Hand-over note after the visit to the resort operator

They run ski and mountain-bike centres and hire out filming to guests. They want a folding follow-me camera quadcopter with a three-axis gimbal, which tracks a guest who wears their 868 MHz beacon. They will take 3,000 a year, fly them with their own staff and pay for every repair.

What it must do:
- Carry their action camera, 59 × 41 × 21 mm and up to 120 g, and hold it steady.
- Cruise for 25 minutes on one battery and keep up with a rider at 50 km/h.
- Weigh no more than 2 kg without the camera.
- Pack into a case compartment of 440 × 240 × 200 mm, with propellers and battery on and the camera off.
- Be unfolded, folded and given a fresh battery by gloved hands, without tools or loose pieces, and with no push above 20 N.
- Stand on flat ground with nothing but its feet lower than 20 mm, also when the power is off.

Their charging cabinets serve 14.8 V lithium-polymer packs through XT60 plugs. Staff carry packs in cabin baggage, so each must stay under 100 Wh.

It gets rough use: 50 N on one foot in a hard landing, 50 N from a hand on the end of an arm, and a 20 N knock from ahead on the camera mount. Flying is in dry weather, from -10 to 35 °C.

Legs and propellers break most. Staff must be able to change either on the slope with one hand tool, without opening the body. Other repairs can wait for the workshop.

Factory cost should be near 420 euros without camera and beacon. We have our own toolroom, machine shop and assembly hall, and regular suppliers for plastics, castings, sheet metal, printing, springs, electronics and finishing.

# The design

**What the flight asks for**

With its camera the aircraft should come to about 1.75 kg, or 17 N. Ideal hover power falls as propeller diameter grows, so I want large discs that still fold into the case. A 200 mm propeller would need about 22% more power than a 244 mm one. I take 244 mm.

The rotors stand 416 mm apart across and 273 mm fore and aft, so neighbouring discs clear by 28 mm. The blades have a pitch of about 118 mm over their outer third. At 9,000 rpm that is 64 km/h, some way above the rider's 50.

I expect about 8.5 N of static thrust a rotor, or 34 N in all, twice the weight. Hover takes about 0.06 N m a rotor. A bought 2212 motor of 800 rpm/V gives 0.1 N m continuously and 0.17 at peak, so it drives the propeller directly.

**Getting it into the case**

Fixed arms would span about 660 mm over the discs. Arms that unplug would fit, but they are loose pieces. So each arm turns on a vertical pivot and lies along the narrow waist of the body. The rear arms fold forward first, and the front ones close over them.

Packed length runs from the gimbal, turned to its yaw stop ahead of the nose, to the tip of a folded front propeller: 234 + 160 = 394 mm. Width is 214 mm. Height, from the hanging gimbal to the spinners, is 205 - 28 = 177 mm.

**One lever for leg and arm lock**

Each arm needs a lock and each corner needs a leg. Separate latches would mean four more things to forget. Instead the leg is the lock's lever. Its hub is a cam that presses the end of an acetal strap against the frame. Two teeth on the strap pass through slots and enter the arm's root by 1.5 mm. An arm stays unlocked until its leg is down, and staff will notice a leg that is up. Should they miss it, the arm could fold in flight and drop the aircraft on a guest, so a switch at each leg must keep the motors off until that leg is fully down. This guard is missed. I still have to find a place where only the last degrees of the leg's travel press the switch, and a way for its leads to the flight controller. A broken lead must keep the motors off too.

Five disc springs pull the cam upward with 255 N through a sleeve and an M4 screw. The teeth have 40° flanks, on average 6.9 mm from the pivot. They hold 255 / tan 40° × 6.9 = 2.1 N m, or 15 N sideways at the motor before friction. The screw is tightened home in the sleeve, so nobody sets the spring load by feel.

On landing, the heel of the cam bears 9 mm from the hinge. The springs start to give at 255 × 9 / 77 = 30 N on a foot.

The gimbal can hang to 25 mm above the ground. Without the 36 mm feet under the leg tips it would touch first. The feet are bought M5 thumbscrews.

**Arms and body**

An arm is two PA6-GF30 shells with 1.4 mm walls, closed round its speed controller. A hand's 50 N acts 127 mm outside the root. If the lower shell carried it alone, its open edge would see about 46 MPa, against roughly 100 MPa for the moist material. Carbon tubes would be lighter, but they need clamps, end fittings and a separate box for the electronics. The cost aim decides for mouldings.

The same arm and the same leg serve all four corners, so each shape needs one mould. The frame and both shells are PC-ABS, which stays tough in the cold. Two slides form the frame's arm pockets. The straps, propellers, lids and battery case are moulded too. The body's screws are driven straight into cored bosses.

**A gimbal that balances**

Geared servos would be cheap, but their backlash shows in the picture. I use three equal direct-drive motors with hollow shafts for the leads. The three axes meet at one point. The camera sits 16.5 mm to one side of the roll axis and balances the tilt motor to about 2 N mm at 120 g. With no camera the error grows by 0.12 × 9.81 × 16.5 = 19 N mm. The motors give 50 continuously and 80 at peak.

The three elbows are die-cast A380. Milling them would turn most of a block into chips, which the cost aim rules out at 3,000 a year. Their dies open at 45° to both faces, so they need no slides. A 20 N knock along the roll axis gives about 39 MPa in the roll arm, against a yield strength of roughly 160 MPa. It puts about 160 N on the nearer yaw bearing, an 8 × 12 mm type with a static rating of about 270 N.

Four silicone dampers carry the gimbal in the nose.

**Battery and current**

Four 6 Ah cells give 14.8 × 6 = 89 Wh. They lie flat in a flame-retardant case that slides into a tunnel from the tail, onto an XT60 plug. Foam fills 3.3 mm above the cells, a tenth of their height, for swelling. Four motors at 15 A make 60 A, which is the most that the plug is rated for, so the flight controller limits the total to that.

**Leads past the pivots**

Supply and signal leads pass each pivot on the side to which the arm folds, so folding slackens them. Two ribs pinch them in the root. The rear leads run under the deck and over the cranked middle of the rear strap. Three bullet plugs in each arm let a motor be replaced without soldering to its controller. The satellite receiver with its compass is centred over 90 mm from the battery plug.

**Assembly and repair**

1. Screw the power board into the frame. Close the arms round their electronics, slide them into the frame and plug the front ones from above.
2. Add springs, sleeves and top shell, then turn the body over, lay the cable runs and put the rear strap over them.
3. Build the gimbal from the camera upward and hang it in the belly shell.
4. Plug the flight controller, lamp and gimbal, and close the belly with twelve screws.
5. Fit legs, battery and propellers.

A leg comes off with one M4 screw. A propeller unscrews by hand, and its thread runs so that drag tightens it. A broken arm means taking off the legs and both shells. I accept that for the workshop.

**Check against the brief**

- Camera size and 120 g: met. The seat is 59 × 41 × 21 mm. Steadiness is to be tested.
- Beacon: an 868 MHz aerial is fitted. Range is to be tested.
- 25 minutes: to be tested. At 200 W it uses 83 of 89 Wh, which leaves little for landing. If the flight falls short, the pack needs larger cells, at most 6.7 Ah to stay under 100 Wh. Hovering takes 230 W and will be shorter.
- 50 km/h: to be tested.
- Mass under 2 kg: met on the estimate of 1.63 kg. A pessimistic sum by groups reaches 1.84 kg. That would still pass, but it would cost flight time.
- Case: met, at 394 × 214 × 177 mm.
- No tools or loose pieces: met for folding and for the battery. Taking the camera off does free its clamp bar and two small thumb screws, which must be put back. Packing needs the camera off, so this is a miss: bar and screws must become captive, with heads larger than the present 6 mm for gloves. Pushes under 20 N: missed for the battery. Pushing it home on its XT60 plug may take more than 20 N. The pack needs a lever that draws it home and out again. Its ratio has to be set by the measured plug force, and its pivot and hook need a place at the tail beside the latch. For the rest I estimate 13 N at a foot to fold a leg and about 15 N on the battery latch, both to be tested. Turning an arm off its teeth takes 150 / tan 40° × 6.9 / 141 = 9 N at the motor, before friction and the strap's bending, which have to be measured.
- Ground clearance of 20 mm: met, with 25 mm at the worst roll angle.
- 14.8 V, XT60, under 100 Wh: met, with 89 Wh.
- 50 N on a foot: to be tested. The cam's heel then presses the strap with about 480 N.
- 50 N on an arm: the shell holds a downward push. Sideways toward the fold it is missed, as the teeth give at about 15 N before friction. They need steeper flanks, and a folded leg must then free them fully. The frame's pocket, which takes up to about 250 N at the root's inner edge, is to be tested.
- 20 N on the camera mount: the castings and bearings hold. The dampers' grip is to be tested.
- Dry use from -10 to 35 °C: to be tested. Nothing is sealed, and cold will shorten the flight. With 6 Wh to spare, a cold pack will miss the 25 minutes, so the aircraft needs a heated pouch, in which packs stay until take-off. It isn't in the model yet. A timed flight at -10 °C must show whether that is enough.
- Propeller change: met, by hand.
- Leg change: to be tested. It takes one 3 mm key and a spare leg with its foot fitted. The pin leaves the sleeve's saddle after 0.95 mm, or 1.4 turns, and a round sleeve could then turn with the screw. So the sleeve has two flats along its length, 5.2 mm across, which the frame's pivot holes hold at every height. On half-flats 1.5 mm wide the frame's two walls, 3.3 mm together, yield at about 1.5² × 3.3 × 55 = 410 N mm. The drag of the screw's locking patch has to stay below that.
- 420 euros: not costed. A priced parts list is due before release. Shared arms and legs, cast elbows, mouldings and bought motors serve it.

One more weak spot: the gimbal's electronics cover has only about 1 mm below the nearest nose rib, so a hard upward jolt will touch. The ribs there must be cut back by the dampers' measured travel.

The model below has neither the leg switches nor the battery lever. Both hold up its release, as do the camera clamp and the arm teeth.

design.py (build123d, millimetres) builds the pieces and their assembly, and ends with product, the parts list, where each made piece names the folder of its shop programs. Its other words: bodies: what moves as one, the first standing still; joins: how the copies of a body hold; joints: a tree, each at 0 in the pose drawn; after: joints that move first; holds_by: the pair that keeps a setting, or hand, or load; lifted: off the floor for this move; stops: copies that meet at the end of a range; followers: pushed along until they touch; springs: their two ends; cables: drawn only; order: each copy with the way it comes from, and how far; show: about six seconds of the product at work; comes_out: pulls right out; limbs: a latch, tab or flap that bends as part of its piece; yearly: how many are made in a year; spec: the ratings, loads, sizes and flows of such a product; drives: what moves each axis; tools: tool points with their payload; balances: it walks, flies, swims or balances. Part 1 of 3:

FILE: design.py
"""Folding follow-me camera quadcopter with a three-axis gimbal. Nose toward -y, its left toward +x."""
import math
from bisect import bisect
from functools import cache

from build123d import *


ADD, CUT, KEEP = Mode.ADD, Mode.SUBTRACT, Mode.INTERSECT
SIDES = (1, -1)

# ---------------------------------------------------------------- body; heights count from the underside of the frame
DECK = 141  # that face above the floor
WALL = 1.5
RIB = 1.1
DRAFT = 1
FLOOR = 2
FRAME_TOP = 30
NOSE_SEAM, TAIL_SEAM = 19, 21  # where the two black shells meet each other

# Half the plan at the top shell's rim: x, y, corner radius; then, for the edge that follows, the height of that rim
# and how far the top shell, the frame and the belly lean in for each millimetre away from it.
NOSE_PLAN = [(0, -211.5, 48, NOSE_SEAM, 0.27, 0.3, 0.3), (23.5, -207, 11, NOSE_SEAM, 0.36, 0.25, 0.25), (44, -140, 24, NOSE_SEAM, 0.36, 0.25, 0.25)]
FLANK_PLAN = [(x, y, r, FRAME_TOP, 0.14, 0.09, belly) for x, y, r, belly in
              ((91.5, -130, 4, 0.09), (91.5, -95, 6, 0.3), (42, -71, 20, 0.3), (33.5, 5, 420, 0.3), (41, 70, 21, 0.3), (87, 101.5, 7, 0.09))]
TAIL_PLAN = [(x, y, r, TAIL_SEAM, 0.38, 0.12, 0.12) for x, y, r in ((88.5, 136, 4), (48, 146.5, 110), (0, 149.5, 200))]
PLAN = NOSE_PLAN + FLANK_PLAN + TAIL_PLAN
BACK_EDGE, KEEL_EDGE = 2, 2  # radius between the sides and the back or keel

# Sections of the back and of the belly: y, height of the crown, x and height of the crease,
# depth of the hollow beside the crease, height at the shoulders' tips.
BACK = [(-220, 27, 13, 26, 1.5, 14), (-205, 33, 17, 31.5, 3.5, 16), (-182, 40.5, 22.5, 37.5, 8, 18), (-158, 47, 25.5, 42.5, 10, 23), (-130, 53, 27.5, 47, 6, 31),
        (-112, 55.5, 28, 50, 2.5, 33.5), (-95, 57.5, 28, 52.5, 2.5, 34), (-60, 59, 26.5, 55, 9, 33), (0, 59, 25.5, 55.5, 12, 32), (70, 56, 25, 53, 9, 32),
        (100, 53.5, 25, 50.5, 5, 32.5), (121, 51, 24.5, 48.5, 3, 33), (143, 47.5, 24, 45.5, 1.5, 31), (160, 43.5, 23, 41.5, 1, 28)]
KEEL = [(-220, 10, 21, 9, 2, 3), (-160, 13, 21, 12, 5, 3), (-130, 19, 21, 18, 8, 3), (-112, 22.5, 21, 21.5, 7, 7), (-98, 23.5, 21, 22.5, 6, 8), (-60, 24, 21, 23, 9, 7.5), (0, 24, 21, 23, 11, 7),
        (60, 24, 21, 23, 10, 8), (112, 22.5, 21, 21.5, 5, 8), (140, 20, 21, 19, 3, 8), (160, 17, 21, 16, 2, 7)]
TIP_X, HOLLOW_WIDTH = 95, 8
TAIL_NOTCH = [(14, 121, 5), (22.5, 156, 1)]

# The frame's own ends lie inside the shells.
FRAME_INSET = 0.6
FRAME_NOSE = [(30, -108, 6), (52, -119.3, 6), (91.5, -122.7, 2)]
FRAME_TAIL = [(88.1, 130.9, 2), (52, 130.2, 5), (43, 140, 5)]
POCKET_X = 52  # inner wall of the arm pockets
POCKET_Z = (2, 26.8)
POCKET_STOPS = ((89.6, 0.08), (86, 0.03))  # front and rear: x at which the arm meets the wall, and the taper of that wall
CABLE_Z = 17
BAY_WINDOW = (44, -101, -55)  # opening in the deck under the power board: width, from, to
REAR_SLOT = (34.2, 96, 9, 26)  # where the rear leads go through the deck: x, y, width, length
TUNNEL_HALF, TUNNEL_TOP, TUNNEL_FROM, TUNNEL_MOUTH, TUNNEL_END = 26.3, 41.6, -44, 112, 139
HOOD = 1.3
GUIDE_Y, GUIDE_PLAY, HOLD_DOWN_X = (-38, -26, -12), 0.1, 20  # pads and rails hold the battery's nose: from, to, end of their lead-in
DECK_RIBS, SADDLE = (22, 40, 58), (21, 27, -5.5)  # each rib ends in a saddle for the rear leads: its gap from x, to x, and its height
ARM_DOOR = (12.5, 8)  # in a pocket's inner wall; an XT30 plug passes
USB_AT = (122, 8)  # y, z in the left wall of the battery mouth

# Screws for plastics, 2.2 mm: pilot, clearance, head pocket; bosses round a pilot and round a head
PILOT, CLEAR, POCKET, BOSS, TUBE = 1.85, 2.5, 4.8, 4.6, 7.2
SEAT, LID_SEAT = 1.8, 1.4  # plastic under a screw's head, in the body and in the small lids
BELLY_TO_FRAME = [(s * x, y, -8) for x, y in ((33, -73), (18, 12), (31, 74)) for s in SIDES]  # x, y, height of the joint
BELLY_TO_TOP = [(0, -203, 22), (0, -121, 41), *[(s * x, y, z) for x, y, z in ((28.5, -155, 26), (54, -128.5, 26)) for s in SIDES]]
FRAME_TO_TOP = [(s * x, y, FRAME_TOP) for x, y in ((41, -86), (37, 132)) for s in SIDES]
NOSE_RIBS = [((0, -203, 29.8), (28.5, -155, 36)), ((28.5, -155, 35), (0, -121, 46)), ((0, -166, 38), (34, -135, 37)), ((0, -166, 38), (24, -188, 32))]  # one side
NOSE_POST = (0, -166, 37)  # where they cross
ROOF_RIBS = [(-76, 49), (-32, 47), (12, 47), (84, 45)]  # y, lower edge
ROOF_LEAD = (2, 48.6)  # the two middle ones pinch the receiver's lead, clear of the battery: diameter, height

# Belly
RECESS = [(46, -230, 1), (46, -165, 30), (39, -114, 14), (0, -110.5, 80)]  # round the gimbal
RECESS_Z = -2
YAW_Y, GIMBAL_HOLE = -165, 40
DAMPERS = [(s * x, y) for x, y in ((15, -193), (27, -124)) for s in SIDES]
DAMPER_SEAT, DAMPER_HOLE, DAMPER_LENGTH, DAMPER_GRIP = 5, 8, 14, 1.6
LAMP_Y, LAMP_D, LAMP_Z, LENS_FLANGE = -72, 6, -13, (4.2, 1.2)
BELLY_NOTCH_Y, CATCH = 128, (125, -17.1)  # the battery's heel lies behind the notch; y and top of the catch

# ---------------------------------------------------------------- arms
ARM = 141
# x, y of the pivot; direction of the arm, of the leg and of the propeller: front left, front right, rear left, rear right
FRONT_PIVOT, REAR_PIVOT = (71, -102), (69, 112)
FRONT_SWEEP, REAR_SWEEP, FRONT_LEG, REAR_LEG = -14, 10, -9, 25
CORNERS = [(s * x, y, 90 - s * (90 - arm), 90 - s * (90 - leg)) for (x, y), arm, leg in ((FRONT_PIVOT, FRONT_SWEEP, FRONT_LEG), (REAR_PIVOT, REAR_SWEEP, REAR_LEG)) for s in SIDES]
PROP_ANGLES = (18, 0, -26, 50)
ARM_WALL, ARM_SPLIT = 1.4, 17
ROOT_R, ROOT_Z = 14, (2.15, 26.8)
PAD_R, PAD_Z = 15.5, (12, 23)
# x, half width, top, half width of the top, bottom, half width of the bottom
ARM_ROWS = [(0, 13.2, 26.3, 12.3, 2.5, 8), (22, 13.2, 26.3, 12.3, 2.5, 8), (72, 11.7, 25, 10.7, 7.3, 7), (128, 10, 22.8, 9.2, 12.2, 6.6), (138, 10, 22.7, 9.2, 12.3, 6.6)]
ARM_SCREWS = (24, 82)
FRONT_FOLD, REAR_FOLD = 97.3, 107  # the rear arm goes first and lies against the frame, the front arm against the rear one
PIVOT_D, SLEEVE_D, SLEEVE_HEAD, SLEEVE_BORE, SLEEVE_TAP = 4, 6, (8.5, 1.2), 4.2, 12  # the arm turns on a sleeve round the pivot screw
PIVOT_LENGTH, PIVOT_BORE, PIVOT_BOSS = 45, SLEEVE_D + 0.1, 9.4
SLEEVE_FLATS = 5.2  # across the two flats along a sleeve, which the frame's holes keep from turning with the screw
# Five disc springs in series under the sleeve's head: outside, bore, thickness, cone. With the leg down the sleeve's length presses them
# by 1.5 to 255 N; the cam's crest takes them to 300 N, and a folded arm that rides on the teeth to 150 N
DISC_SPRING, SPRING_COUNT, SPRING_SET, SPRING_SEAT = (15, 6.2, 0.5, 0.5), 5, 1.5, 28.5
SPRING_FREE = SPRING_COUNT * (DISC_SPRING[2] + DISC_SPRING[3])
SLEEVE_TOP = SPRING_SEAT + SPRING_FREE - SPRING_SET  # under its head
LOCK_WIDTH, LOCK_SPAN, LOCK_TOP, LOCK_RAMP = 3.8, (4.6, 9.2), 3.65, 40  # teeth of a strap: across the arm's axis, on each side of the pivot
LOCK_NOTCH = 0.3  # depth of the notches that keep a front arm folded, and the rear arm behind it
MOTOR_HOLES = [(r * math.cos(math.radians(a)), r * math.sin(math.radians(a))) for r, a in ((8, 45), (9.5, 135), (8, 225), (9.5, 315))]  # 16 x 19, M3
MOTOR_SEAT = 15.2
LEAD_HOLE = (-10, 4.2, 7)  # under the motor: x from its axis, length, width; a bullet plug passes
MOTOR_PILOT = (8.9, 7, 0.9)  # enters the motor's base: outside, bore, height
SHAFT_RELIEF = 0.6  # inside that pilot, under the end of the motor's shaft
BULLET, BULLET_X, BULLET_PITCH = (3.6, 18), 108, 4.6  # three plugs between two combs join each motor to its speed controller
GRIP_X, GRIP_Z, GRIP_GAP, GRIP_HALF = 11, 19, 1.8, 7.5  # two ribs pinch the leads in the root
ESC_SIZE, ESC_Z = (66, 15, 1.6), 13.5

# ---------------------------------------------------------------- straps and legs
STRAP, STRAP_TOP = 2.6, 0  # the cams press its ends flat against the frame
STRAP_WIDTH = {"front": 19.2, "rear": 24}
STRAP_WIDTHS = [STRAP_WIDTH[end] for end in ("front", "rear") for _ in SIDES]
STRAP_END = 9.5  # beyond the pivot
CRANK = (39, 48, 6)  # the rear strap's middle lies lower: from x, to x, by
STRAP_SCREWS = [(s * 14, -94) for s in SIDES]
STRAP_PEGS, PEG_D, PEG_SINK = [(s * 10, 85) for s in SIDES], 4.4, (9, 0.5)
# The hub is a cam with two flats, one for the leg down and one for the leg folded; the springs must yield 0.5 before it leaves the first.
HUB_R, CAM_DOWN, CAM_FOLDED, CAM_BLEND, CAM_HEEL = 10.5, 10, 7.7, 3, 9
LEG_FOLD = 97
LEG_SKEW, LEG_BEND = 5, 12  # every hub is turned the same way against its blade, which bends at that x, so that folded legs pass each other
LEG_AXIS = STRAP_TOP - STRAP - CAM_DOWN
LEG_REACH, LEG_TIP = 86, (-87.5, -92)
FOOT_AT = (LEG_REACH * math.cos(math.radians(LEG_SKEW)), -LEG_REACH * math.sin(math.radians(LEG_SKEW)))
LEG_BACK = [(11.5, 2), (35, -31), (58, -62), (71, -79), (80, LEG_TIP[0])]
LEG_FRONT = [(75, LEG_TIP[1]), (66, -85.5), (49, -66), (27, -39), (4, -10)]
LEG_HALF, FORK_HALF, LEG_WEB = 7.6, 3.75, 2.6
BARREL_D, BARREL_LENGTH, BARREL_FLAT = 8, 15.2, 2.5
SOCKET, SOCKET_RIM = (-19, 14, 8, -16.9), 3.2  # opening that guides a leg's hub: from, to, half width, lower edge of its rim
FOOT_HEIGHT, FOOT_KNOB, FOOT_STUD = DECK + LEG_AXIS + LEG_TIP[1], 11, 11.5

# ---------------------------------------------------------------- rotors
MOTOR_D, MOTOR_H, SHAFT_D, PROP_THREAD = 27.8, 23, 4, 6
MOTOR_BASE, MOTOR_TUBE, MOTOR_NOSE, MOTOR_BEARINGS = 4.6, 18.5, 12, (1.2, 14.5)
PROP_TAP, PROP_DRILL, PROP_BORE = MOTOR_NOSE + 1.5, 5, MOTOR_NOSE + 3  # depth of the thread, tap drill and its depth
HUB_D, HUB_H, SPINNER_D, SPINNER_H = 19, 7.5, 12, 18
# radius, leading edge, trailing edge, their heights over the hub's seat, thickness
BLADE = [(7, -4.5, 5, 5.6, 2.6, 2.6), (12, -7, 9.5, 6.4, 1.4, 2.6), (19, -9.5, 15.5, 7.4, -1.2, 2.5), (28, -10.5, 18.5, 8, -2.4, 2.3), (40, -10.5, 17, 8, -1.2, 2.1), (54, -9.7, 15, 7.8, 0.4, 1.9),
         (79, -7.6, 11.7, 7.2, 2.6, 1.6), (100, -5.8, 9, 6.7, 3.9, 1.3), (113, -4.7, 7.2, 6.4, 4.4, 1.2), (119, -2.6, 6.3, 6, 4.6, 1.1), (122, 1.5, 5.8, 5.4, 4.7, 1)]
BLADE_EDGE = 0.9

# ---------------------------------------------------------------- gimbal
CAN_D, CAN_LENGTH, CAN_WEB, CAN_BORE = 33, 27, (7, 9), 30.5
CAN_POCKET, CAN_STEP, CAN_LEDGE, CAN_HOLE = 23.4, 21.8, 5, 10.2
CAN_SCREW_R, STATOR_SCREW_R, ROTOR_SCREW_R = 13.5, 7.7, 8
# End stops: a tab left on each can's skirt (width, height) meets a lug cast on the elbow (width, height, radius at its foot)
STOP_TAB, STOP_LUG = (4, 2), (3, 2, 14.2)
STOP_ANGLE = sum(math.degrees(math.asin(width / CAN_BORE)) for width in (STOP_TAB[0], STOP_LUG[0]))  # between their middles as they meet
TAB_ANGLE = 270 - STOP_ANGLE
SERVO_BASE, SERVO_BEARINGS, SERVO_TUBE, SERVO_LID = 3.4, (CAN_WEB[1], 18), 21.5, 23  # inside a gimbal motor
SERVO_BEARING, SERVO_BORE = (12, 8, 3.5), 7  # MR128; the hollow shaft passes a seven-way JST SH plug, 5.7 across its smallest section
JOINT = 27.5  # from a can's back to its motor's output face
DISC, DISC_D, STRIP_HALF, CHANNEL = 4, 28, 8, (4.2, 2.2)
BUSH = (SERVO_BORE + 1, SERVO_BORE, DISC - CHANNEL[1])  # lines each hole that the leads pass: outside, bore, length
PLATE_Z, PLATE = DAMPER_SEAT + DAMPER_LENGTH, 2
# Outer face of each arm from the rotor's axis to the next can's axis: y, z, radius
# The roll arm is so short that a camera of 120 g balances the tilt motor to 2 N mm.
YAW_PATH = [(0, 0, 0), (32, 0, 14), (52, -17, 14), (69.5, -19, 9), (69.5, -56, 0)]
ROLL_PATH = [(0, 0, 0), (48.5, 0, 21), (48.5, -38, 0)]
CAMERA = (59, 21, 41)  # seat of a full-size action camera: width, depth, height
HOLDER_PLATE, HOLDER_HALF, HOLDER_EAR = 3, 15, 9  # a plate behind the camera, and a cross bar at its end
CLAMP_LEG, CLAMP_THICK, CLAMP_TAP = 5, 5, 7
CAMERA_AT = -DISC - CAMERA[0] / 2
CLAMP_AT, CLAMP_PITCH = CAMERA_AT - 4, CAMERA[2] + 0.6 + CLAMP_LEG  # near the middle of the camera, beside its lens
HOLDER_LENGTH = HOLDER_EAR / 2 - CLAMP_AT
THUMB = (2.5, 8, 4, 12, 6, 4)  # thread and its length, shoulder and its length, head and its height
THUMB_RELIEF = (1.9, 1.4)
ROLL_POSE, TILT_POSE = 90, 20
GIMBAL_BOARD, GIMBAL_BOARD_Z, GIMBAL_SCREW_X, GIMBAL_LID_H = (38, 32, 1.2), 24.5, 15, 7
GIMBAL_LID_SEAT = 2.2  # under its screws' heads, so that their tips stay clear of the yaw can
SENSOR_BOARD, SENSOR_AT, SENSOR_LID_H = (16, 30, 1), (0, -21), 6.5
SENSOR_SCREWS, SENSOR_PAD = [(4, 10.8), (-4, -10.8)], 1
ENCODER_BOARD = (23, SERVO_BORE, 1)  # outside, bore, thickness

# ---------------------------------------------------------------- boards and battery
CONTROLLER, CONTROLLER_Y, CONTROLLER_Z = (42, 56, 1.6), -24, -8
CONTROLLER_HOLES = [(sx * 16, sy * 24.5) for sx in SIDES for sy in SIDES]
CONTROLLER_LID = (40, 43, 13.8, 2.4)  # width and length at its foot, height, lean
POWER_BOARD, POWER_Y, POWER_Z = (60, 54, 1.6), -76, 12.5
POWER_HOLES = [(sx * 26, y) for sx in SIDES for y in (-7, 18.5)]
LAMP_BOARD, LAMP_SCREW = (22, 12, 1.2), 8
RECEIVER, RECEIVER_Y, RECEIVER_Z, RECEIVER_SCREW = (34, 34, 1.2), 48, 46.5, 14
PACK_HALF, PACK_WALL, PACK_Z, PACK_SPLIT, PACK_STEP = 26, 1.4, (FLOOR, TUNNEL_TOP - 0.3), 17.7, 0.6
PACK_FRONT, PACK_GUARD, PACK_BULKHEAD, PACK_END = -43, -34.7, 117, 149  # a rib behind the protection board, another behind the cells
HEEL_Y, HEEL_Z, TONGUE = BELLY_NOTCH_Y + 1, -16.8, (8, 119.5, 141.5)  # half width, tip and root of the latch
TONGUE_THICK, TONGUE_POST = 1.3, (128, 1.3)  # the post that limits its travel: y, gap
PACK_STOP = (14, 10)  # inner end and top
FINGER_RIDGE, THUMB_RIBS = (11, 136, 37), (131, 133.5, 136)  # on the lid's slope: half width, y, top; y of the ribs under the latch
CELL, CELL_END = (47, 148, 8.3), PACK_BULKHEAD - 1.5
FOAM = (12, 120, PACK_Z[1] - PACK_Z[0] - 2 * PACK_WALL - 4 * CELL[2])  # two strips fill the room that the cells have to swell, a tenth of their height
PLUG, PLUG_PITCH, PLUG_BACK, PLUG_FLOAT = (15.8, 8.2), 7.2, 6, 0.3  # XT60; the battery's half floats in its window
PLUG_TABS, PLUG_SLOT = (13.5, 6), (0.7, 1.7)  # the XT60PW's two anchors: apart, ahead of its pins; their slots
AERIAL, AERIAL_Y = (34, 7, 0.8), -135
NOSE_DOOR = (18, 14)  # for the leads into the nose: width, height
SERVICE_LOOP = (15, 25, -79)  # the lamp's and the aerial's leads each lie in one beside the lamp board: x of its two lanes, y of its end

# Sockets on each board: x and y of the mouth, the angle that it faces (None: straight up), side of the board
SOCKETS = {
    "power": {"arm 1": (30, -20.5, 0, 1), "arm 2": (-30, -20.5, 180, 1), "arm 3": (15.4, 4.5, 90, -1), "arm 4": (-15.4, 4.5, 90, -1), "controller": (0, 1, 90, -1),
              "signal 1": (29, -0.5, 0, 1), "signal 2": (-29, -0.5, 180, 1), "gimbal": (0, -26, 270, -1), "receiver": (0, 0, None, 1)},
    "controller": {"power": (3, -27, 270, -1), "lamp": (-8.6, -27, 270, -1), "usb": (0, 27, 90, -1), "signal 3": (-8, 27, 90, -1), "signal 4": (8, 27, 90, -1), "aerial": (6, -6, None, -1)},
    "gimbal": {"yaw": (-5.6, 0, 0, 1), "roll": (5.6, 0, 180, 1), "tilt": (0, -6.2, 90, 1), "sensor": (0, 6.2, 270, 1)},
    "encoder": {"lead": (0, -3.9, 90, 1)},
    "lamp": {"lead": (0, 5, 90, -1)},
}
# Solder pads for wires, likewise
ESC_SUPPLY, ESC_SIGNAL, ESC_PHASES = [(-30.4, 5.2), (-30.4, -5.2)], (-23.4, 0), [(x, 0) for x in (-2.6, 10, 22.6)]
PLUG_PINS, PLUG_PIN, WIRE_HOLE = [(s * PLUG_PITCH / 2, PACK_FRONT - POWER_Y - 17) for s in SIDES], 2.9, 1.6
PLUG_ANCHORS = [(s * PLUG_TABS[0] / 2, PLUG_PINS[0][1] + PLUG_TABS[1]) for s in SIDES]
GIMBAL_SUPPLY, GIMBAL_PITCH, STATOR_PADS = (0, 14.2), 1.6, (0, -STATOR_SCREW_R)


# ================================================================ helpers
def slope(degrees):
    return math.tan(math.radians(degrees))


def polar(r, degrees, x=0, y=0):
    return x + r * math.cos(math.radians(degrees)), y + r * math.sin(math.radians(degrees))


def three(r, start):
    return [polar(r, start + 120 * k) for k in range(3)]


def both(half):
    """A whole outline from its +x half. What a corner says of the edge after it moves with that edge."""
    back = [(-c[0], *c[1:3], *half[max(k - 1, 0)][3:]) for k, c in enumerate(half) if c[0]]
    return half + back[::-1]


def outline(corners, z=0, inset=0, plane=Plane.XY):
    """A closed wire through corners (x, y, radius), anticlockwise, each edge moved in by its inset."""
    count = len(corners)
    insets = inset if isinstance(inset, list) else [inset] * count
    points = [Vector(c[0], c[1], z) for c in corners]
    ways = [(points[(k + 1) % count] - points[k]).normalized() for k in range(count)]
    ends = []
    for k, (point, corner) in enumerate(zip(points, corners)):
        a, b, before, after = ways[k - 1], ways[k], insets[k - 1], insets[k]
        turn = math.atan2(a.cross(b).Z, a.dot(b))
        point += (b * before - a * after) / math.sin(turn)
        radius = corner[2] and max(corner[2] - math.copysign(1, turn) * (before + after) / 2, min(corner[2], 0.8))
        run = radius * math.tan(abs(turn) / 2)
        middle = point + (b - a).normalized() * (radius / math.cos(turn / 2) - radius)
        ends.append([plane.from_local_coords(p) for p in (point - a * run, middle, point + b * run)])
    edges = []
    for k, corner in enumerate(corners):
        if corner[2]:
            edges.append(Edge.make_three_point_arc(*ends[k]))
        edges.append(Edge.make_line(ends[k][2], ends[(k + 1) % count][0]))
    return Wire(edges)


def prism(corners, z0, z1, inset0=0, inset1=None, plane=Plane.XY):
    """A solid on that outline from z0 to z1, with the inset that it has at each."""
    if inset1 is None:
        return Solid.extrude(Face(outline(corners, z0, inset0, plane)), plane.z_dir * (z1 - z0))
    return Solid.make_loft([outline(corners, z0, inset0, plane), outline(corners, z1, inset1, plane)], ruled=True)


def drafted(corners, z0, z1, inset=0, draft=DRAFT, plane=Plane.XY):
    """The same, narrowing from z0 to z1 by the draft."""
    return prism(corners, z0, z1, inset, inset + abs(z1 - z0) * slope(draft), plane)


def oblong(x0, x1, y0, y1, r=0):
    (x0, x1), (y0, y1) = sorted((x0, x1)), sorted((y0, y1))
    return [(x0, y0, r), (x1, y0, r), (x1, y1, r), (x0, y1, r)]


def centred(width, length, r=0, x=0, y=0):
    return oblong(x - width / 2, x + width / 2, y - length / 2, y + length / 2, r)


def turned(corners, degrees, x=0, y=0):
    return [(*polar(c[1], degrees + 90, *polar(c[0], degrees, x, y)), *c[2:]) for c in corners]


def sided(corners, side):
    return corners if side > 0 else [(-c[0], *c[1:]) for c in corners[::-1]]


def block(x0, x1, y0, y1, z0, z1):
    return prism(oblong(x0, x1, y0, y1), z0, z1)


def peg(x, y, z0, z1, d, draft=0.0):
    """A round post, d across at z0, that widens toward z1 by the draft."""
    plane, height = Plane((x, y, z0), x_dir=(1, 0, 0), z_dir=(0, 0, z1 - z0)), abs(z1 - z0)
    return Solid.make_cone(d / 2, d / 2 + height * slope(draft), height, plane) if draft else Solid.make_cylinder(d / 2, height, plane)


def hexagon(across, z0, z1):
    return prism([(*polar(across / 2 / math.cos(math.pi / 6), 60 * k), 0) for k in range(6)], z0, z1)


def pilot(x, y, mouth, floor):
    """The cored hole for a screw for plastics."""
    return peg(x, y, floor, mouth + math.copysign(0.5, mouth - floor), PILOT - 0.1, 0.6)


def rib(a, b, root, thick=RIB, draft=0.6):
    """A rib whose free edge runs from a to b (x, y, z), and which thickens toward its root at that height."""
    a, b = Vector(a), Vector(b)
    along = Vector(b.X - a.X, b.Y - a.Y, 0).normalized()
    across, ends = along.cross(Vector(0, 0, 1)), []
    for point, way in ((a, -1), (b, 1)):
        grow = abs(root - point.Z) * slope(draft)
        foot = Vector(point.X, point.Y, root) + along * way * grow
        ends.append(Wire.make_polygon([point - across * thick / 2, point + across * thick / 2, foot + across * (thick / 2 + grow), foot - across * (thick / 2 + grow)]))
    return Solid.make_loft(ends, ruled=True)


def rail(a, b, c, root, thick=RIB, draft=0.6):
    """A rib along y whose free edge runs from a to b and on to c."""
    edge, sections = [a, b, c], []
    for (x, y, z), way in zip(edge, (-1, 0, 1)):
        grow = abs(root - z) * slope(draft)
        sections.append(Wire.make_polygon([(x - thick / 2, y, z), (x + thick / 2, y, z), (x + thick / 2 + grow, y + way * grow, root), (x - thick / 2 - grow, y + way * grow, root)]))
    return Solid.make_loft(sections, ruled=True)


def lathed(points):
    """A solid of revolution about z from (radius, z) points."""
    return Solid.revolve(Face(Wire.make_polygon([(r, 0, z) for r, z in points])), 360, Axis.Z)


def stations(rows, count):
    """Rows at even steps of their first figure, on smooth curves through the given ones."""
    keys, out = [r[0] for r in rows], []
    rates = [[(v - u) / (b[0] - a[0]) for u, v in zip(a, b)] for a, b in zip(rows, rows[1:])]
    slopes = [rates[0], *([2 * p * q / (p + q) if p * q > 0 else 0 for p, q in zip(a, b)] for a, b in zip(rates, rates[1:])), rates[-1]]
    for i in range(count):
        key = keys[0] + (keys[-1] - keys[0]) * i / (count - 1)
        k = min(bisect(keys, key), len(rows) - 1) - 1
        h = keys[k + 1] - keys[k]
        t = (key - keys[k]) / h
        out.append([(1 + 2 * t) * (1 - t) ** 2 * a + t * (1 - t) ** 2 * h * p + t * t * (3 - 2 * t) * b + t * t * (t - 1) * h * q for a, b, p, q in zip(rows[k], rows[k + 1], slopes[k], slopes[k + 1])])
    return out


# ================================================================ the body's skin
@cache
def sculpted(way, wall):
    """All that lies under the back (way 1) or over the keel (way -1), less a wall: a crowned spine with a hollow wing on each side."""
    sections, breaks = [], [24, 26, 32, 42, 60, 115]
    knots = [-breaks[-1]] * 2 + [-v for v in breaks[::-1]] + breaks + [breaks[-1]] * 2
    runs = [(a + b - breaks[0] - breaks[1]) / 2 for a, b in zip(breaks, breaks[1:] + breaks[-1:])]
    for y, crown, crease_x, crease, hollow, tip in stations(BACK if way > 0 else KEEL, 20):
        sink, start = 1.1 * wall, crease_x - 0.6 * wall
        fall = (crease - hollow - tip) / (TIP_X - crease_x)
        wing = [(start + run, y, way * (crease - sink - hollow * (1 - math.exp(-run / HOLLOW_WIDTH)) - fall * run)) for run in runs]
        poles = [(-x, y, z) for x, y, z in wing[::-1]] + [(0, y, way * (2 * crown - crease - sink))] + wing
        base = Wire.make_polygon([poles[-1], (poles[-1][0], y, -way * 48), (poles[0][0], y, -way * 48), poles[0]], close=False)
        sections.append(Wire([Edge.make_bspline(poles, knots, 2), *base.edges()]))
    return Solid.make_loft(sections)


def sides(way, wall, z0, z1):
    """The leaning sides of the top shell (way 1) or of the belly (way -1), less a wall."""
    corners = both(PLAN)
    if way > 0:
        at = lambda z: [top * (z - rim) + wall * math.hypot(1, top) for *_, rim, top, _, _ in corners]
    else:
        at = lambda z: [frame * rim - belly * z + wall * math.hypot(1, belly) for *_, rim, _, frame, belly in corners]
    return prism(corners, z0, z1, at(z0), at(z1))


def softened(body, way, radius):
    """Rounds the edge between the sides and the sculpted face."""
    skin = max(body.faces(), key=lambda f: way * f.normal_at().Z)
    return body.fillet(radius, skin.edges())


@cache
def top_body(wall=0):
    body = sides(1, wall, 14 - wall, 62) & sculpted(1, wall)
    return body if wall else softened(body, 1, BACK_EDGE)


@cache
def belly_body(wall=0):
    """The belly, with the flat recess in which the gimbal turns."""
    body = sides(-1, wall, -27, 43 + wall) & sculpted(-1, wall)
    return (body if wall else softened(body, -1, KEEL_EDGE)) - drafted(both(RECESS), -30, RECESS_Z + wall, -wall - 3, 6)


def under_top():
    """All that lies under the top shell's rim: low at nose and tail, high over the arms, the flanks and the battery's mouth."""
    flank = [(-240, -40), (240, -40), (240, TAIL_SEAM), (131.9, TAIL_SEAM), (131.2, FRAME_TOP), (-122.6, FRAME_TOP), (-123.3, NOSE_SEAM), (-240, NOSE_SEAM)]
    mouth = drafted(oblong(-TUNNEL_HALF - 1.3, TUNNEL_HALF + 1.3, 136, 230), 10, TUNNEL_TOP, draft=2)
    return prism([(*p, 0) for p in flank], -140, 140, plane=Plane.YZ) + mouth


def over_belly():
    """All that lies over the belly's rim, which rises to the top shell round nose and tail."""
    flank = [(-240, NOSE_SEAM), (-123.3, NOSE_SEAM), (-122.3, 0), (130.8, 0), (131.9, TAIL_SEAM), (240, TAIL_SEAM), (240, 70), (-240, 70)]
    return prism([(*p, 0) for p in flank], -140, 140, plane=Plane.YZ)


# ================================================================ the three mouldings of the body
def make_top_shell():
    bosses = BELLY_TO_TOP + FRAME_TO_TOP + [(s * RECEIVER_SCREW, RECEIVER_Y, RECEIVER_Z) for s in SIDES]
    with BuildPart() as hollow:
        add(top_body(WALL))
        add([peg(x, y, z, 64, BOSS, 0.6) for x, y, z in bosses] + [peg(*NOSE_POST, 64, 2.6, 0.6)], mode=CUT)
        add([peg(x, y, SLEEVE_TOP + SLEEVE_HEAD[1] + SPRING_SET, 64, 6.8, 0.6) - peg(x, y, 64, FRAME_TOP, 4.5, 0.6) for x, y, _, _ in CORNERS], mode=CUT)  # these keep the pivot sleeves in
        for s in SIDES:  # two rails hold the battery's nose down
            start, end, lead_in = ((s * HOLD_DOWN_X, y, PACK_Z[1] + GUIDE_PLAY + 4 * (y == GUIDE_Y[2])) for y in GUIDE_Y)
            add(rail(start, end, lead_in, 64), mode=CUT)
        for a, b in NOSE_RIBS:
            add([rib((s * a[0], *a[1:]), (s * b[0], *b[1:]), 64, 0.9) for s in SIDES], mode=CUT)
        add([rib((-34, y, z), (34, y, z), 64, 0.9) for y, z in ROOF_RIBS], mode=CUT)
        add([drafted(centred(ROOF_LEAD[0] + 0.1, 4, 0, 0, y), z - 1, ROOF_LEAD[1] + ROOF_LEAD[0] / 2) for y, z in ROOF_RIBS[1:3]])
    with BuildPart() as shell:
        add(top_body())
        add(hollow.part, mode=CUT)
        add(under_top(), mode=CUT)
        add(drafted(both(TAIL_NOTCH), 60, 30, -0.3), mode=CUT)  # finger notch over the battery
        add([pilot(x, y, z, z + 7) for x, y, z in bosses], mode=CUT)
    return shell.part


def frame_plan():
    return [(*c, FRAME_TOP, 0, 0.02, 0) for c in FRAME_NOSE[:2]] + [(*FRAME_NOSE[2], *FLANK_PLAN[0][3:])] + FLANK_PLAN[1:] + [(*c, FRAME_TOP, 0, 0.02, 0) for c in FRAME_TAIL]


def frame_body(z0, z1, wall=0):
    corners = both(frame_plan())
    at = lambda z: [FRAME_INSET + wall + c[5] * (FRAME_TOP - z) for c in corners]
    return prism(corners, z0, z1, at(z0), at(z1))


def stop_edge(corner, x):
    """y of the closed wall of a pocket at x: an open arm lies against its outer end."""
    px, py, sweep, _ = corner
    side, (end, taper) = math.copysign(1, py), POCKET_STOPS[py > 0]
    return py + (end - px) * slope(sweep) + side * (ARM_ROWS[0][1] / math.cos(math.radians(sweep)) - (end - x) * taper)


def pockets(side, reach=100):
    """Room for the two arm roots of one side, and for their leads through the inner wall. It widens outward for the slide."""
    front, rear = CORNERS[0], CORNERS[2]
    ends = []
    for x in (POCKET_X, reach):
        grow = (x - POCKET_X) * slope(0.55)
        ends.append(outline(oblong(stop_edge(front, x), stop_edge(rear, x), POCKET_Z[0] - grow, POCKET_Z[1] + grow), side * x, plane=Plane.YZ))
    leads = [drafted(centred(*ARM_DOOR, 2, c[1], CABLE_Z), side * (POCKET_X + 1), side * (POCKET_X - 4), plane=Plane.YZ) for c in (front, rear)]
    return Solid.make_loft(ends, ruled=True).fuse(*leads)


def bays(wall, z0):
    """The frame's hollow between the pockets."""
    half = POCKET_X - wall
    return frame_body(z0, 45, wall) & drafted(centred(2 * half + 0.9, 400), 46, z0 - 1, draft=0.6)


def battery_mouth(top=TUNNEL_TOP, grow=0):
    return drafted(oblong(-TUNNEL_HALF - 0.45 - grow, TUNNEL_HALF + 0.45 + grow, TUNNEL_MOUTH - 0.4, 170), -4, top, draft=0.6)


def tooth_plan(side):
    return oblong(-LOCK_WIDTH / 2, LOCK_WIDTH / 2, side * LOCK_SPAN[0], side * LOCK_SPAN[1])


def tooth(side, top, grow=0):
    """A tooth from the frame's floor to its crest, or the groove for it: ramps on its flanks, draft on its ends."""
    rise = top - FLOOR
    return prism(tooth_plan(side), FLOOR, top, -grow, [rise * slope(angle) - grow for angle in (3, LOCK_RAMP) * 2])


def make_frame():
    with BuildPart() as frame:
        add(frame_body(0, FRAME_TOP))
        add(bays(WALL, FLOOR), mode=CUT)
        add([pockets(s) for s in SIDES], mode=CUT)
        # battery tunnel: two walls, tied to the flanks, and a hood over its mouth
        for s in SIDES:
            x = s * (TUNNEL_HALF + 1)
            add(rib((x, TUNNEL_FROM, FRAME_TOP - 1), (x, TUNNEL_MOUTH + 2, FRAME_TOP - 1), 1, 1.3))
            add([rib((x, y, FRAME_TOP - 4), (s * flank, y, FRAME_TOP - 4), 1, 0.9) for y, flank in ((-30, 33.6), (-10, 32.5), (10, 32.2), (30, 33), (50, 34.7))])
            face = PACK_HALF + GUIDE_PLAY  # a pad guides the battery's nose onto its plug
            add(drafted(sided([(face, GUIDE_Y[0], 0), (TUNNEL_HALF + 1, GUIDE_Y[0], 0), (TUNNEL_HALF + 1, GUIDE_Y[2], 0), (face, GUIDE_Y[1], 0)], s), 1, PACK_SPLIT + 2, -0.18, 0.6))
            # a stop with a gusset takes the battery's thrust off its plug
            add(rib((s * PACK_STOP[0], PACK_FRONT - 0.8, PACK_STOP[1]), (x, PACK_FRONT - 0.8, PACK_STOP[1]), 1, 1.5))
            add(rib((s * (PACK_STOP[0] + 1), PACK_FRONT - 1, PACK_STOP[1] - 0.5), (s * (PACK_STOP[0] + 1), PACK_FRONT - 9, FLOOR + 1), 1))
        add(drafted(oblong(-TUNNEL_HALF - 2.2, TUNNEL_HALF + 2.2, TUNNEL_MOUTH + 0.4, TUNNEL_END - 0.8), 1, TUNNEL_TOP + HOOD, draft=0.6))
        add(battery_mouth(), mode=CUT)
        add(drafted(both(TAIL_NOTCH), 60, 30, -0.3), mode=CUT)
        # under the deck: ribs, pegs for the rear strap, bosses for the belly and the flight controller
        inner, outer, horn = SADDLE
        add([rib((1 - inner, y, -3), (inner - 1, y, -3), 1) for y in DECK_RIBS] + [rib((0, 6, -2.5), (0, 66, -2.5), 1)])
        for s in SIDES:
            add([rib((s * a, y, z), (s * b, y, horn), 1, RIB + 0.2) for y in DECK_RIBS for a, b, z in ((inner - 6, inner, -2.5), (outer + 1.8, outer, -3))])
        for corner, width in zip(CORNERS, STRAP_WIDTHS):  # a low fence runs along each end of a strap
            x, y, _, leg = corner
            across = math.copysign(width / 2 + 1.2, x * y)
            add(rib(*[(*p, -1.5) for p in turned([(-26, across), (10, across)], leg, x, y)], 1))
        for x, y in STRAP_PEGS:
            add(peg(x, y, STRAP_TOP - CRANK[2], 1, 6.4, DRAFT))
            add(peg(x, y, -12, STRAP_TOP - CRANK[2], PEG_D - 0.2, DRAFT))
            add(pilot(x, y, -12, 0), mode=CUT)
        for x, y, z in BELLY_TO_FRAME + [(x, CONTROLLER_Y + y, CONTROLLER_Z) for x, y in CONTROLLER_HOLES]:
            add(peg(x, y, z, 1, BOSS, DRAFT))
            add(pilot(x, y, z, z + 7.5), mode=CUT)
        # on the deck: bosses for the power board, tubes for the screws into the top shell
        for x, y in POWER_HOLES:
            add(peg(x, POWER_Y + y, POWER_Z, 1, BOSS, DRAFT))
            add(pilot(x, POWER_Y + y, POWER_Z, FLOOR), mode=CUT)
        for x, y, z in FRAME_TO_TOP:
            add(peg(x, y, z, 1, TUBE, 0.6))
            add([peg(x, y, z - SEAT, -1, POCKET, 0.6), peg(x, y, z - 3, z + 1, CLEAR)], mode=CUT)
        # each pivot: its hole with two flats for the sleeve, two slots for the strap's teeth, and a seat for the springs
        for x, y, sweep, leg in CORNERS:
            flats = [prism(turned(oblong(-4, 4, s * (SLEEVE_FLATS / 2 + 0.05), s * 4), leg + LEG_SKEW, x, y), -2, FRAME_TOP + 1) for s in SIDES]
            add([peg(x, y, SPRING_SEAT, FRAME_TOP + 1, DISC_SPRING[0] + 0.8, 3), peg(x, y, -1, FRAME_TOP, PIVOT_BORE) - flats], mode=CUT)
            add([prism(turned(tooth_plan(s), sweep, x, y), -1, 3, -0.35) for s in SIDES], mode=CUT)
        add(prism(oblong(-BAY_WINDOW[0] / 2, BAY_WINDOW[0] / 2, *BAY_WINDOW[1:], 4), -1, 3), mode=CUT)
        add([prism(centred(*REAR_SLOT[2:], 3, s * REAR_SLOT[0], REAR_SLOT[1]), -1, 3) for s in SIDES], mode=CUT)
        add([usb_notch(), nose_door()], mode=CUT)
    return frame.part


def usb_notch():
    y, z = USB_AT
    return drafted(oblong(TUNNEL_HALF - 1, TUNNEL_HALF + 11, y - 4.4, y + 4.4), -1, z + 2.2, draft=0.6)


def nose_door():
    return drafted(oblong(-NOSE_DOOR[0] / 2, NOSE_DOOR[0] / 2, FRAME_NOSE[0][1] - 2, BAY_WINDOW[1] + 1), -1, NOSE_DOOR[1], draft=0.6)


def socket_plan(corner, grow=0):
    x, y, _, leg = corner
    return turned([(SOCKET[0] - grow, -SOCKET[2] - grow, 7 + grow), (SOCKET[1] + grow, -SOCKET[2] - grow, 2 + grow), (SOCKET[1] + grow, SOCKET[2] + grow, 2 + grow), (SOCKET[0] - grow, SOCKET[2] + grow, 7 + grow)], leg + LEG_SKEW, x, y)


def leg_sockets():
    return [drafted(socket_plan(corner, 0.3), -20, -2.4) for corner in CORNERS]


def window_plan():
    width, length, _, lean = CONTROLLER_LID
    return centred(width - lean - 0.6, length - lean - 0.6, 4, 0, CONTROLLER_Y)


def belly_notch():
    return drafted(oblong(-TUNNEL_HALF - 0.8, TUNNEL_HALF + 0.8, BELLY_NOTCH_Y - 0.4, 200, 3), -30, 26, draft=0.6)


def make_belly_shell():
    with BuildPart() as hollow:
        add(belly_body(WALL))
        add([peg(x, y, z, -30, TUBE, 0.6) for x, y, z in BELLY_TO_FRAME + BELLY_TO_TOP], mode=CUT)
        add([peg(x, y, DAMPER_SEAT, -4, 15, 2) for x, y in DAMPERS], mode=CUT)
        for x, y, z in [(*p, STRAP_TOP - STRAP) for p in STRAP_SCREWS] + [(s * LAMP_SCREW, LAMP_Y, LAMP_Z) for s in SIDES]:
            add(peg(x, y, z, -30, BOSS, 0.6) - pilot(x, y, z, z - 7), mode=CUT)
        for x, y in STRAP_PEGS:  # these trap the rear strap
            add(peg(x, y, STRAP_TOP - CRANK[2] - STRAP + PEG_SINK[1], -30, TUBE, 0.6) - peg(x, y, -19, 0, PEG_D, 0.6), mode=CUT)
        add([rib((-31, y, z), (31, y, z), -30, 0.9) for y, z in ((-84, -9), (30, -15), (56, -15), (108, -13))], mode=CUT)
        add(rib((-10, CATCH[0] + 1.3, CATCH[1]), (10, CATCH[0] + 1.3, CATCH[1]), -24, 2.4), mode=CUT)  # catch for the battery
    with BuildPart() as shell:
        add(belly_body())
        for corner in CORNERS:  # a rim round each leg's hub, open on its outer side
            x, y, _, leg = corner
            add(drafted(socket_plan(corner, SOCKET_RIM + 0.6), -2, SOCKET[3], draft=3) & drafted(turned(oblong(-34, 13, -25, 25), leg + LEG_SKEW, x, y), -1, SOCKET[3] - 1, draft=25) & sides(-1, WALL / 2, -27, 0))
        add(hollow.part, mode=CUT)
        add(over_belly() - [peg(x, y, -1, 50, TUBE + 1.6) for x, y, _ in BELLY_TO_TOP] - [peg(x, y, -1, 8, 17) for x, y in DAMPERS], mode=CUT)
        add(leg_sockets(), mode=CUT)
        add(prism(window_plan(), -30, -18), mode=CUT)
        add(belly_notch(), mode=CUT)
        add([peg(0, YAW_Y, -5, 3, GIMBAL_HOLE), peg(0, LAMP_Y, -30, -20, LAMP_D + 0.1)], mode=CUT)
        for x, y, z in BELLY_TO_FRAME + BELLY_TO_TOP:
            add([peg(x, y, z - SEAT, -30, POCKET, 0.6), peg(x, y, z - 3, z + 1, CLEAR)], mode=CUT)
        for x, y in DAMPERS:
            add([peg(x, y, DAMPER_SEAT - DAMPER_GRIP, -4, 12, 2), peg(x, y, 0, 8, DAMPER_HOLE)], mode=CUT)
    return shell.part


# ================================================================ straps: leaves whose teeth lock the arms
def strap_plan(corner, width):
    x, y, _, leg = corner
    tip = turned([(STRAP_END, -width / 2, width / 2 - 0.5), (STRAP_END, width / 2, width / 2 - 0.5)], leg, x, y)
    middle, half = y - x * slope(leg), width / 2 / math.cos(math.radians(leg))
    return both([(0, middle - half, 10), *tip, (0, middle + half, 10)])


def add_lock_teeth(corners):
    for x, y, sweep, _ in corners:
        for s in SIDES:  # the ramps let a turning arm push the strap away
            add(Pos(x, y) * Rot(0, 0, sweep) * (prism(tooth_plan(s), STRAP_TOP - 0.5, FLOOR) + tooth(s, LOCK_TOP)))
        add(peg(x, y, -5, 1, SLEEVE_D + 0.7), mode=CUT)


def make_front_strap():
    with BuildPart() as strap:
        add(prism(strap_plan(CORNERS[0], STRAP_WIDTH["front"]), STRAP_TOP - STRAP, STRAP_TOP))
        add_lock_teeth(CORNERS[:2])
        add([peg(x, y, -5, 1, CLEAR) for x, y in STRAP_SCREWS], mode=CUT)
    return strap.part


def cranked(top, bottom=None):
    """The rear strap's profile between two depths under its upper face; open below if no bottom is given."""
    start, end, drop = CRANK
    line = lambda depth: [(s * (x + 0.3 * depth), STRAP_TOP - depth - dz, r) for s in SIDES for x, dz, r in [(120, 0, 0), (end, 0, 5), (start, drop, 5)][::s]]
    return prism(line(top) + (line(bottom)[::-1] if bottom else [(-120, -40, 0), (120, -40, 0)]), -170, -30, plane=Plane.XZ)


def make_rear_strap():
    with BuildPart() as strap:
        add(prism(strap_plan(CORNERS[2], STRAP_WIDTH["rear"]), -12, 2))
        add(cranked(0, STRAP), mode=KEEP)
        add_lock_teeth(CORNERS[2:])
        for x, y in STRAP_PEGS:
            add([peg(x, y, -12, 1, PEG_D + 0.2), peg(x, y, STRAP_TOP - CRANK[2] - STRAP + PEG_SINK[1], -12, PEG_SINK[0], 3)], mode=CUT)
    return strap.part


# ================================================================ arms, about their pivot and along +x
@cache
def arm_body(way, wall=0):
    """The upper (way 1) or lower (way -1) half of an arm, less a wall: root, tapering beam and motor pad."""
    split, sections = ARM_SPLIT - way * bool(wall), []
    for x, half, top, top_half, bottom, bottom_half in ARM_ROWS:
        if way > 0:
            corners = [(half, ARM_SPLIT, 0), (top_half, top, 2)]
        else:
            corners = [(bottom_half, bottom, 3), (half - 0.5, bottom + 0.45 * (ARM_SPLIT - bottom), 3), (half, ARM_SPLIT, 0)]
        corners = both(corners)
        insets = [-bool(wall) if a[1] == b[1] == ARM_SPLIT else wall for a, b in zip(corners, corners[1:] + corners[:1])]
        sections.append(outline(corners, x, insets, Plane.YZ))
    ends = []
    for x, r, z, floor in ((0, ROOT_R, ROOT_Z[way > 0], 1 if way > 0 else 1.7), (ARM, PAD_R, PAD_Z[way > 0], 1.3 if way > 0 else 1)):
        end = peg(x, 0, split, z - way * wall * floor, 2 * (r - 1.2 * wall), -2)
        ends.append(end.fillet(0.8, end.edges().filter_by(GeomType.CIRCLE).sort_by(Axis.Z)[-1 if way > 0 else 0:][:1]))
    return Solid.make_loft(sections, ruled=True).fuse(*ends)


def root_slot(way):
    """Where the leads leave the root: wide enough for the whole fold."""
    return drafted([(-4, 0, 0), (*polar(22, 118), 0), (-30, 0, 0), (*polar(22, 242), 0)], ARM_SPLIT - way, ARM_SPLIT + way * 3, draft=3) - peg(0, 0, 0, 30, 16)


def pad_vents():
    return [drafted(turned(sided([(-1.2, 0, 0), (-1.2, 22, 0), (-22, 22, 0), (-22, -5, 0)][::1], s), -90, ARM, 0), ARM_SPLIT - 1, ARM_SPLIT + 1.8) - peg(ARM, 0, 0, 30, 25.6) for s in SIDES]


def lead_grip(way):
    z = GRIP_Z + way * GRIP_GAP / 2
    return rib((GRIP_X, -GRIP_HALF, z), (GRIP_X, GRIP_HALF, z), ROOT_Z[way > 0] - way * 1.4, 1.2)


BULLET_PLACES = [Plane((BULLET_X - BULLET[1] / 2, k * BULLET_PITCH, ARM_SPLIT), x_dir=(0, 1, 0), z_dir=(1, 0, 0)).location for k in (1, -1, 0)]


def bullet_body(grow=0):
    d, length = BULLET
    return lathed([(0, 0), (1.1 + grow, 0), (d / 2 + grow, 2), (d / 2 + grow, length - 2), (1.1 + grow, length), (0, length)])


def bullet_combs(way):
    """Halves of the two ribs that hold the motor's three plugs by their tapered ends."""
    ribs = [rib((x, -8, ARM_SPLIT), (x, 8, ARM_SPLIT), ARM_SPLIT + way * 8, 1.2) for x in (BULLET_X + s * (BULLET[1] / 2 - 1) for s in SIDES)]
    return [(comb & arm_body(way, ARM_WALL / 2)) - [at * bullet_body(0.03) for at in BULLET_PLACES] for comb in ribs]


def lock_grooves():
    """Deep grooves lock the open arm; shallow notches, one pair for each side, take the teeth when a front arm is folded."""
    notches = [Pos(0, 0, LOCK_NOTCH + ROOT_Z[0] - LOCK_TOP) * Rot(0, 0, way * FRONT_FOLD) * tooth(s, LOCK_TOP, 0.04) for way in SIDES for s in SIDES]
    return [tooth(s, LOCK_TOP + 0.15, 0.04) for s in SIDES] + notches


def make_arm_top():
    with BuildPart() as arm:
        add(arm_body(1))
        add(arm_body(1, ARM_WALL), mode=CUT)
        add([root_slot(1), *pad_vents()], mode=CUT)
        add([peg(0, 0, ARM_SPLIT, ROOT_Z[1] - 1, PIVOT_BOSS, DRAFT), lead_grip(1), *bullet_combs(1)])
        add(peg(0, 0, ROOT_Z[1] + 0.5, ARM_SPLIT - 1, PIVOT_BORE, 0.55), mode=CUT)
        for x, roof in zip(ARM_SCREWS, (25.5, 23.8)):  # these bosses also clamp the speed controller
            add(peg(x, 0, ESC_Z + ESC_SIZE[2], roof, BOSS, DRAFT))
            add(pilot(x, 0, ESC_Z, roof - 1.2), mode=CUT)
        add(rib((94, -9.8, 21.4), (94, 9.8, 21.4), 23.3))
        add(Pos(ARM, 0) * ring(*MOTOR_PILOT[:2], PAD_Z[1] - 0.5, PAD_Z[1] + MOTOR_PILOT[2]))
        add(peg(ARM, 0, PAD_Z[1] - SHAFT_RELIEF, PAD_Z[1] + 1, MOTOR_PILOT[1]), mode=CUT)
        for x, y in MOTOR_HOLES:
            add(peg(ARM + x, y, ARM_SPLIT, PAD_Z[1] - 1, 5.6, DRAFT))
            add(peg(ARM + x, y, PAD_Z[1] + 0.5, ARM_SPLIT - 1, 3.2, 0.55), mode=CUT)
        add(prism(centred(*LEAD_HOLE[1:], 1.2, ARM + LEAD_HOLE[0]), 20, 24), mode=CUT)
    return arm.part

def make_arm_bottom():
    with BuildPart() as arm:
        add(arm_body(-1))
        add(arm_body(-1, ARM_WALL), mode=CUT)
        add(root_slot(-1), mode=CUT)
        add([peg(0, 0, ARM_SPLIT, ROOT_Z[0] + 1, PIVOT_BOSS, DRAFT), lead_grip(-1), *bullet_combs(-1)])
        add(drafted(centred(LOCK_WIDTH + 2, 2 * LOCK_SPAN[1] + 3.6), ROOT_Z[0] + 1, LOCK_TOP + 1.9, draft=20))  # backs the grooves
        add(peg(0, 0, ROOT_Z[0] - 0.5, ARM_SPLIT + 1, PIVOT_BORE, 0.55), mode=CUT)
        add(lock_grooves(), mode=CUT)
        for x, floor in zip(ARM_SCREWS, (3.6, 9)):
            add(peg(x, 0, ESC_Z, floor, TUBE, DRAFT))
            add([peg(x, 0, ESC_Z - SEAT, 0, POCKET, DRAFT), peg(x, 0, 0, 20, CLEAR)], mode=CUT)
        for x, y in MOTOR_HOLES:
            add(peg(ARM + x, y, ARM_SPLIT, PAD_Z[0] + 1, math.hypot(x, y) + 0.2, DRAFT))
            add([peg(ARM + x, y, MOTOR_SEAT, 10, 5.9, DRAFT), peg(ARM + x, y, 0, 20, 3.2)], mode=CUT)
    return arm.part


# ================================================================ legs, about their hinge and outward along +x
def leg_back(depth):
    """The leg's outer face, that far inside."""
    return [(x - 0.8 * depth * (k < 4), z - depth * (0.6 if k < 4 else 1)) for k, (x, z) in enumerate(LEG_BACK)]


def hub_bore(reach):
    return Solid.make_cylinder(BARREL_D / 2 + 0.05, reach + 9, Plane.XZ.offset(-reach))


def cam_blend(flat, normal, way):
    """The round between the hub and a flat that lies so far from the axis in that direction: its centre, its end on the flat and its end on the hub."""
    angle = normal + way * math.degrees(math.acos((flat - CAM_BLEND) / (HUB_R - CAM_BLEND)))
    centre = polar(HUB_R - CAM_BLEND, angle)
    return centre, polar(CAM_BLEND, normal, *centre), polar(HUB_R, angle)


CAM_BLENDS = [cam_blend(CAM_DOWN, 90, 1), cam_blend(CAM_FOLDED, 90 + LEG_FOLD, -1), cam_blend(CAM_FOLDED, 90 + LEG_FOLD, 1)]


def leg_plan(half, end, tip=0):
    """A strip that runs straight through the hub and then toward the foot."""
    shift = FOOT_AT[1] * (end - LEG_BEND) / (FOOT_AT[0] - LEG_BEND)
    return [(-20, -half, 0), (LEG_BEND, -half, 0), (end, shift - half, tip), (end, shift + half, tip), (LEG_BEND, half, 0), (-20, half, 0)]


def make_leg():
    (_, down, crest), (_, folded, crest_end), (_, folded_end, under) = CAM_BLENDS
    end = LEG_REACH + 6.5
    with BuildPart() as leg:
        with BuildSketch(Plane.XZ):
            with BuildLine():
                RadiusArc(down, crest, -CAM_BLEND)
                RadiusArc(crest, crest_end, -HUB_R)
                RadiusArc(crest_end, folded, -CAM_BLEND)
                Line(folded, folded_end)
                RadiusArc(folded_end, under, -CAM_BLEND)
                RadiusArc(under, polar(HUB_R, 285), -HUB_R)
                Line(polar(HUB_R, 285), LEG_FRONT[-1])
                Spline(*LEG_FRONT, tangents=((-1, 0), (-0.62, 0.78)))
                Polyline(LEG_FRONT[0], (end + 1, LEG_TIP[1]), (end + 1, LEG_TIP[0]), LEG_BACK[-1])
                Spline(*LEG_BACK, tangents=((0.5, -0.87), (1, 0)))
                Polyline(LEG_BACK[0], (CAM_HEEL, CAM_DOWN), down)
            make_face()
        extrude(amount=20, both=True)
        add(prism(leg_plan(LEG_HALF, end + 1.3, 6.8), 12, -94, -12 * slope(DRAFT), 94 * slope(DRAFT)), mode=KEEP)
        # the fork for the pivot screw runs on as a channel under the blade
        with BuildPart(mode=CUT):
            with BuildSketch(Plane.XZ):
                with BuildLine():
                    inner = leg_back(LEG_WEB)
                    Spline(*inner[:4], tangents=((0.5, -0.87), (0.62, -0.78)))
                    Polyline(inner[3], (73, -85), (73.5, -100), (-16, -100), (-16, 14), (4.6, 14), (4.8, 7.5), inner[0])
                make_face()
            extrude(amount=20, both=True)
            add(drafted(leg_plan(FORK_HALF + 101 * slope(0.55), 100), -101, 15, draft=0.55), mode=KEEP)
        add(hub_bore(10), mode=CUT)
        add(peg(*FOOT_AT, -100, -80, 5.2), mode=CUT)
    return leg.part


def make_barrel_pin():
    """Along y, with a flat underneath for the pivot screw's head."""
    with BuildPart() as pin:
        Cylinder(BARREL_D / 2, BARREL_LENGTH, rotation=(90, 0, 0))
        chamfer(pin.edges().filter_by(GeomType.CIRCLE), 0.4)
        with Locations((0, 0, -BARREL_FLAT)):
            Box(BARREL_D + 2, 2 * FORK_HALF - 0.1, BARREL_D, align=(Align.CENTER, Align.CENTER, Align.MAX), mode=CUT)
        Hole((PIVOT_D + 0.2) / 2)
    return pin.part


SLEEVE_LENGTH = SLEEVE_TOP - LEG_AXIS  # from its head to the barrel pin's axis
SLEEVE_END = math.sqrt(BARREL_D ** 2 - SLEEVE_D ** 2) / 2 + 0.4  # the horns of its saddle stop so far above that axis


def make_pivot_sleeve():
    """From under its head. The pivot screw draws the barrel pin into the saddle at its end; two flats keep the sleeve from turning with that screw."""
    (head, height), end, tapped = SLEEVE_HEAD, SLEEVE_END - SLEEVE_LENGTH, SLEEVE_HEAD[1] - SLEEVE_TAP
    with BuildPart() as sleeve:
        with BuildSketch(Plane.XZ):
            Polygon((SLEEVE_BORE / 2, end), (SLEEVE_D / 2 - 0.3, end), (SLEEVE_D / 2, end + 0.3), (SLEEVE_D / 2, 0), (head / 2, 0), (head / 2, height - 0.3), (head / 2 - 0.3, height),
                    (PIVOT_D / 2, height), (PIVOT_D / 2, tapped), (SLEEVE_BORE / 2, tapped), align=None)  # M4
        revolve(axis=Axis.Z)
        with Locations((0, 0, -SLEEVE_LENGTH)):
            Cylinder(BARREL_D / 2, BARREL_LENGTH, rotation=(90, 0, 0), mode=CUT)
        add([block(-4, 4, s * SLEEVE_FLATS / 2, s * 4, -SLEEVE_LENGTH, 0) for s in SIDES], mode=CUT)
    return sleeve.part


# ================================================================ propellers, on the seat of their hub
def blade_line(row, hand, lift):
    """Points across a blade: on its camber line (lift 0), its back (1) or its face (-1)."""
    r, lead, trail, lead_z, trail_z, thick = row
    points = []
    for t, full in ((0, 0), (0.1, 0.68), (0.3, 1), (0.65, 0.72), (1, 0)):
        camber = 0.16 * (trail - lead) * t * (1 - t)
        points.append((r, hand * (lead + (trail - lead) * t), lead_z + (trail_z - lead_z) * t + camber + lift * (BLADE_EDGE + (thick - BLADE_EDGE) * full) / 2))
    return points


BLADE_KNOTS = [0, 0.1, 0.3, 0.65, 1]


def blade_rows():
    numbered = [(k, *row) for k, row in enumerate(BLADE)]
    return [row[1:] for row in stations(numbered, 2 * len(BLADE) - 1)]


def threaded_bore():
    """M6, left-handed in the clockwise propeller and right-handed in the other, so that drag tightens both."""
    return lathed([(0, -1), (PROP_THREAD / 2, -1), (PROP_THREAD / 2, PROP_TAP), (PROP_DRILL / 2, PROP_TAP), (PROP_DRILL / 2, PROP_BORE), (0, PROP_BORE)])


def propeller(hand, bore):
    """hand 1 turns clockwise from above."""
    sections = []
    for row in blade_rows():
        back, face = blade_line(row, hand, 1), blade_line(row, hand, -1)
        sections.append(Wire([Edge.make_spline(back, parameters=BLADE_KNOTS), Edge.make_line(back[-1], face[-1]), Edge.make_spline(face, parameters=BLADE_KNOTS).reversed(), Edge.make_line(face[0], back[0])]))
    blade = Solid.make_loft(sections)
    with BuildPart() as prop:
        with BuildSketch(Plane.XZ):
            with BuildLine():
                Polyline((0, SPINNER_H), (0, 0), (HUB_D / 2 - 0.15, 0), (HUB_D / 2, HUB_H / 2), (HUB_D / 2 - 0.1, HUB_H - 1.2))
                RadiusArc((HUB_D / 2 - 0.1, HUB_H - 1.2), (HUB_D / 2 - 1.3, HUB_H), -1.25)
                Line((HUB_D / 2 - 1.3, HUB_H), (SPINNER_D / 2, HUB_H))
                Spline((SPINNER_D / 2, HUB_H), (5.1, 13), (2.9, 16.9), (0, SPINNER_H), tangents=((-0.08, 1), (-1, 0)))
            make_face()
        revolve(axis=Axis.Z)
        add([blade, blade.rotate(Axis.Z, 180)])
        with BuildPart(mode=CUT):  # cored from below, with four webs
            add(peg(0, 0, HUB_H - 2.4, -1, HUB_D - 4.6, DRAFT))
            add([peg(0, 0, -2, HUB_H, 10.2, DRAFT), rib((-9, 0, -2), (9, 0, -2), HUB_H, 1.6), rib((0, -9, -2), (0, 9, -2), HUB_H, 1.6)], mode=CUT)
        add(bore, mode=CUT)
    return prop.part


def make_clockwise_propeller():
    return propeller(1, threaded_bore())
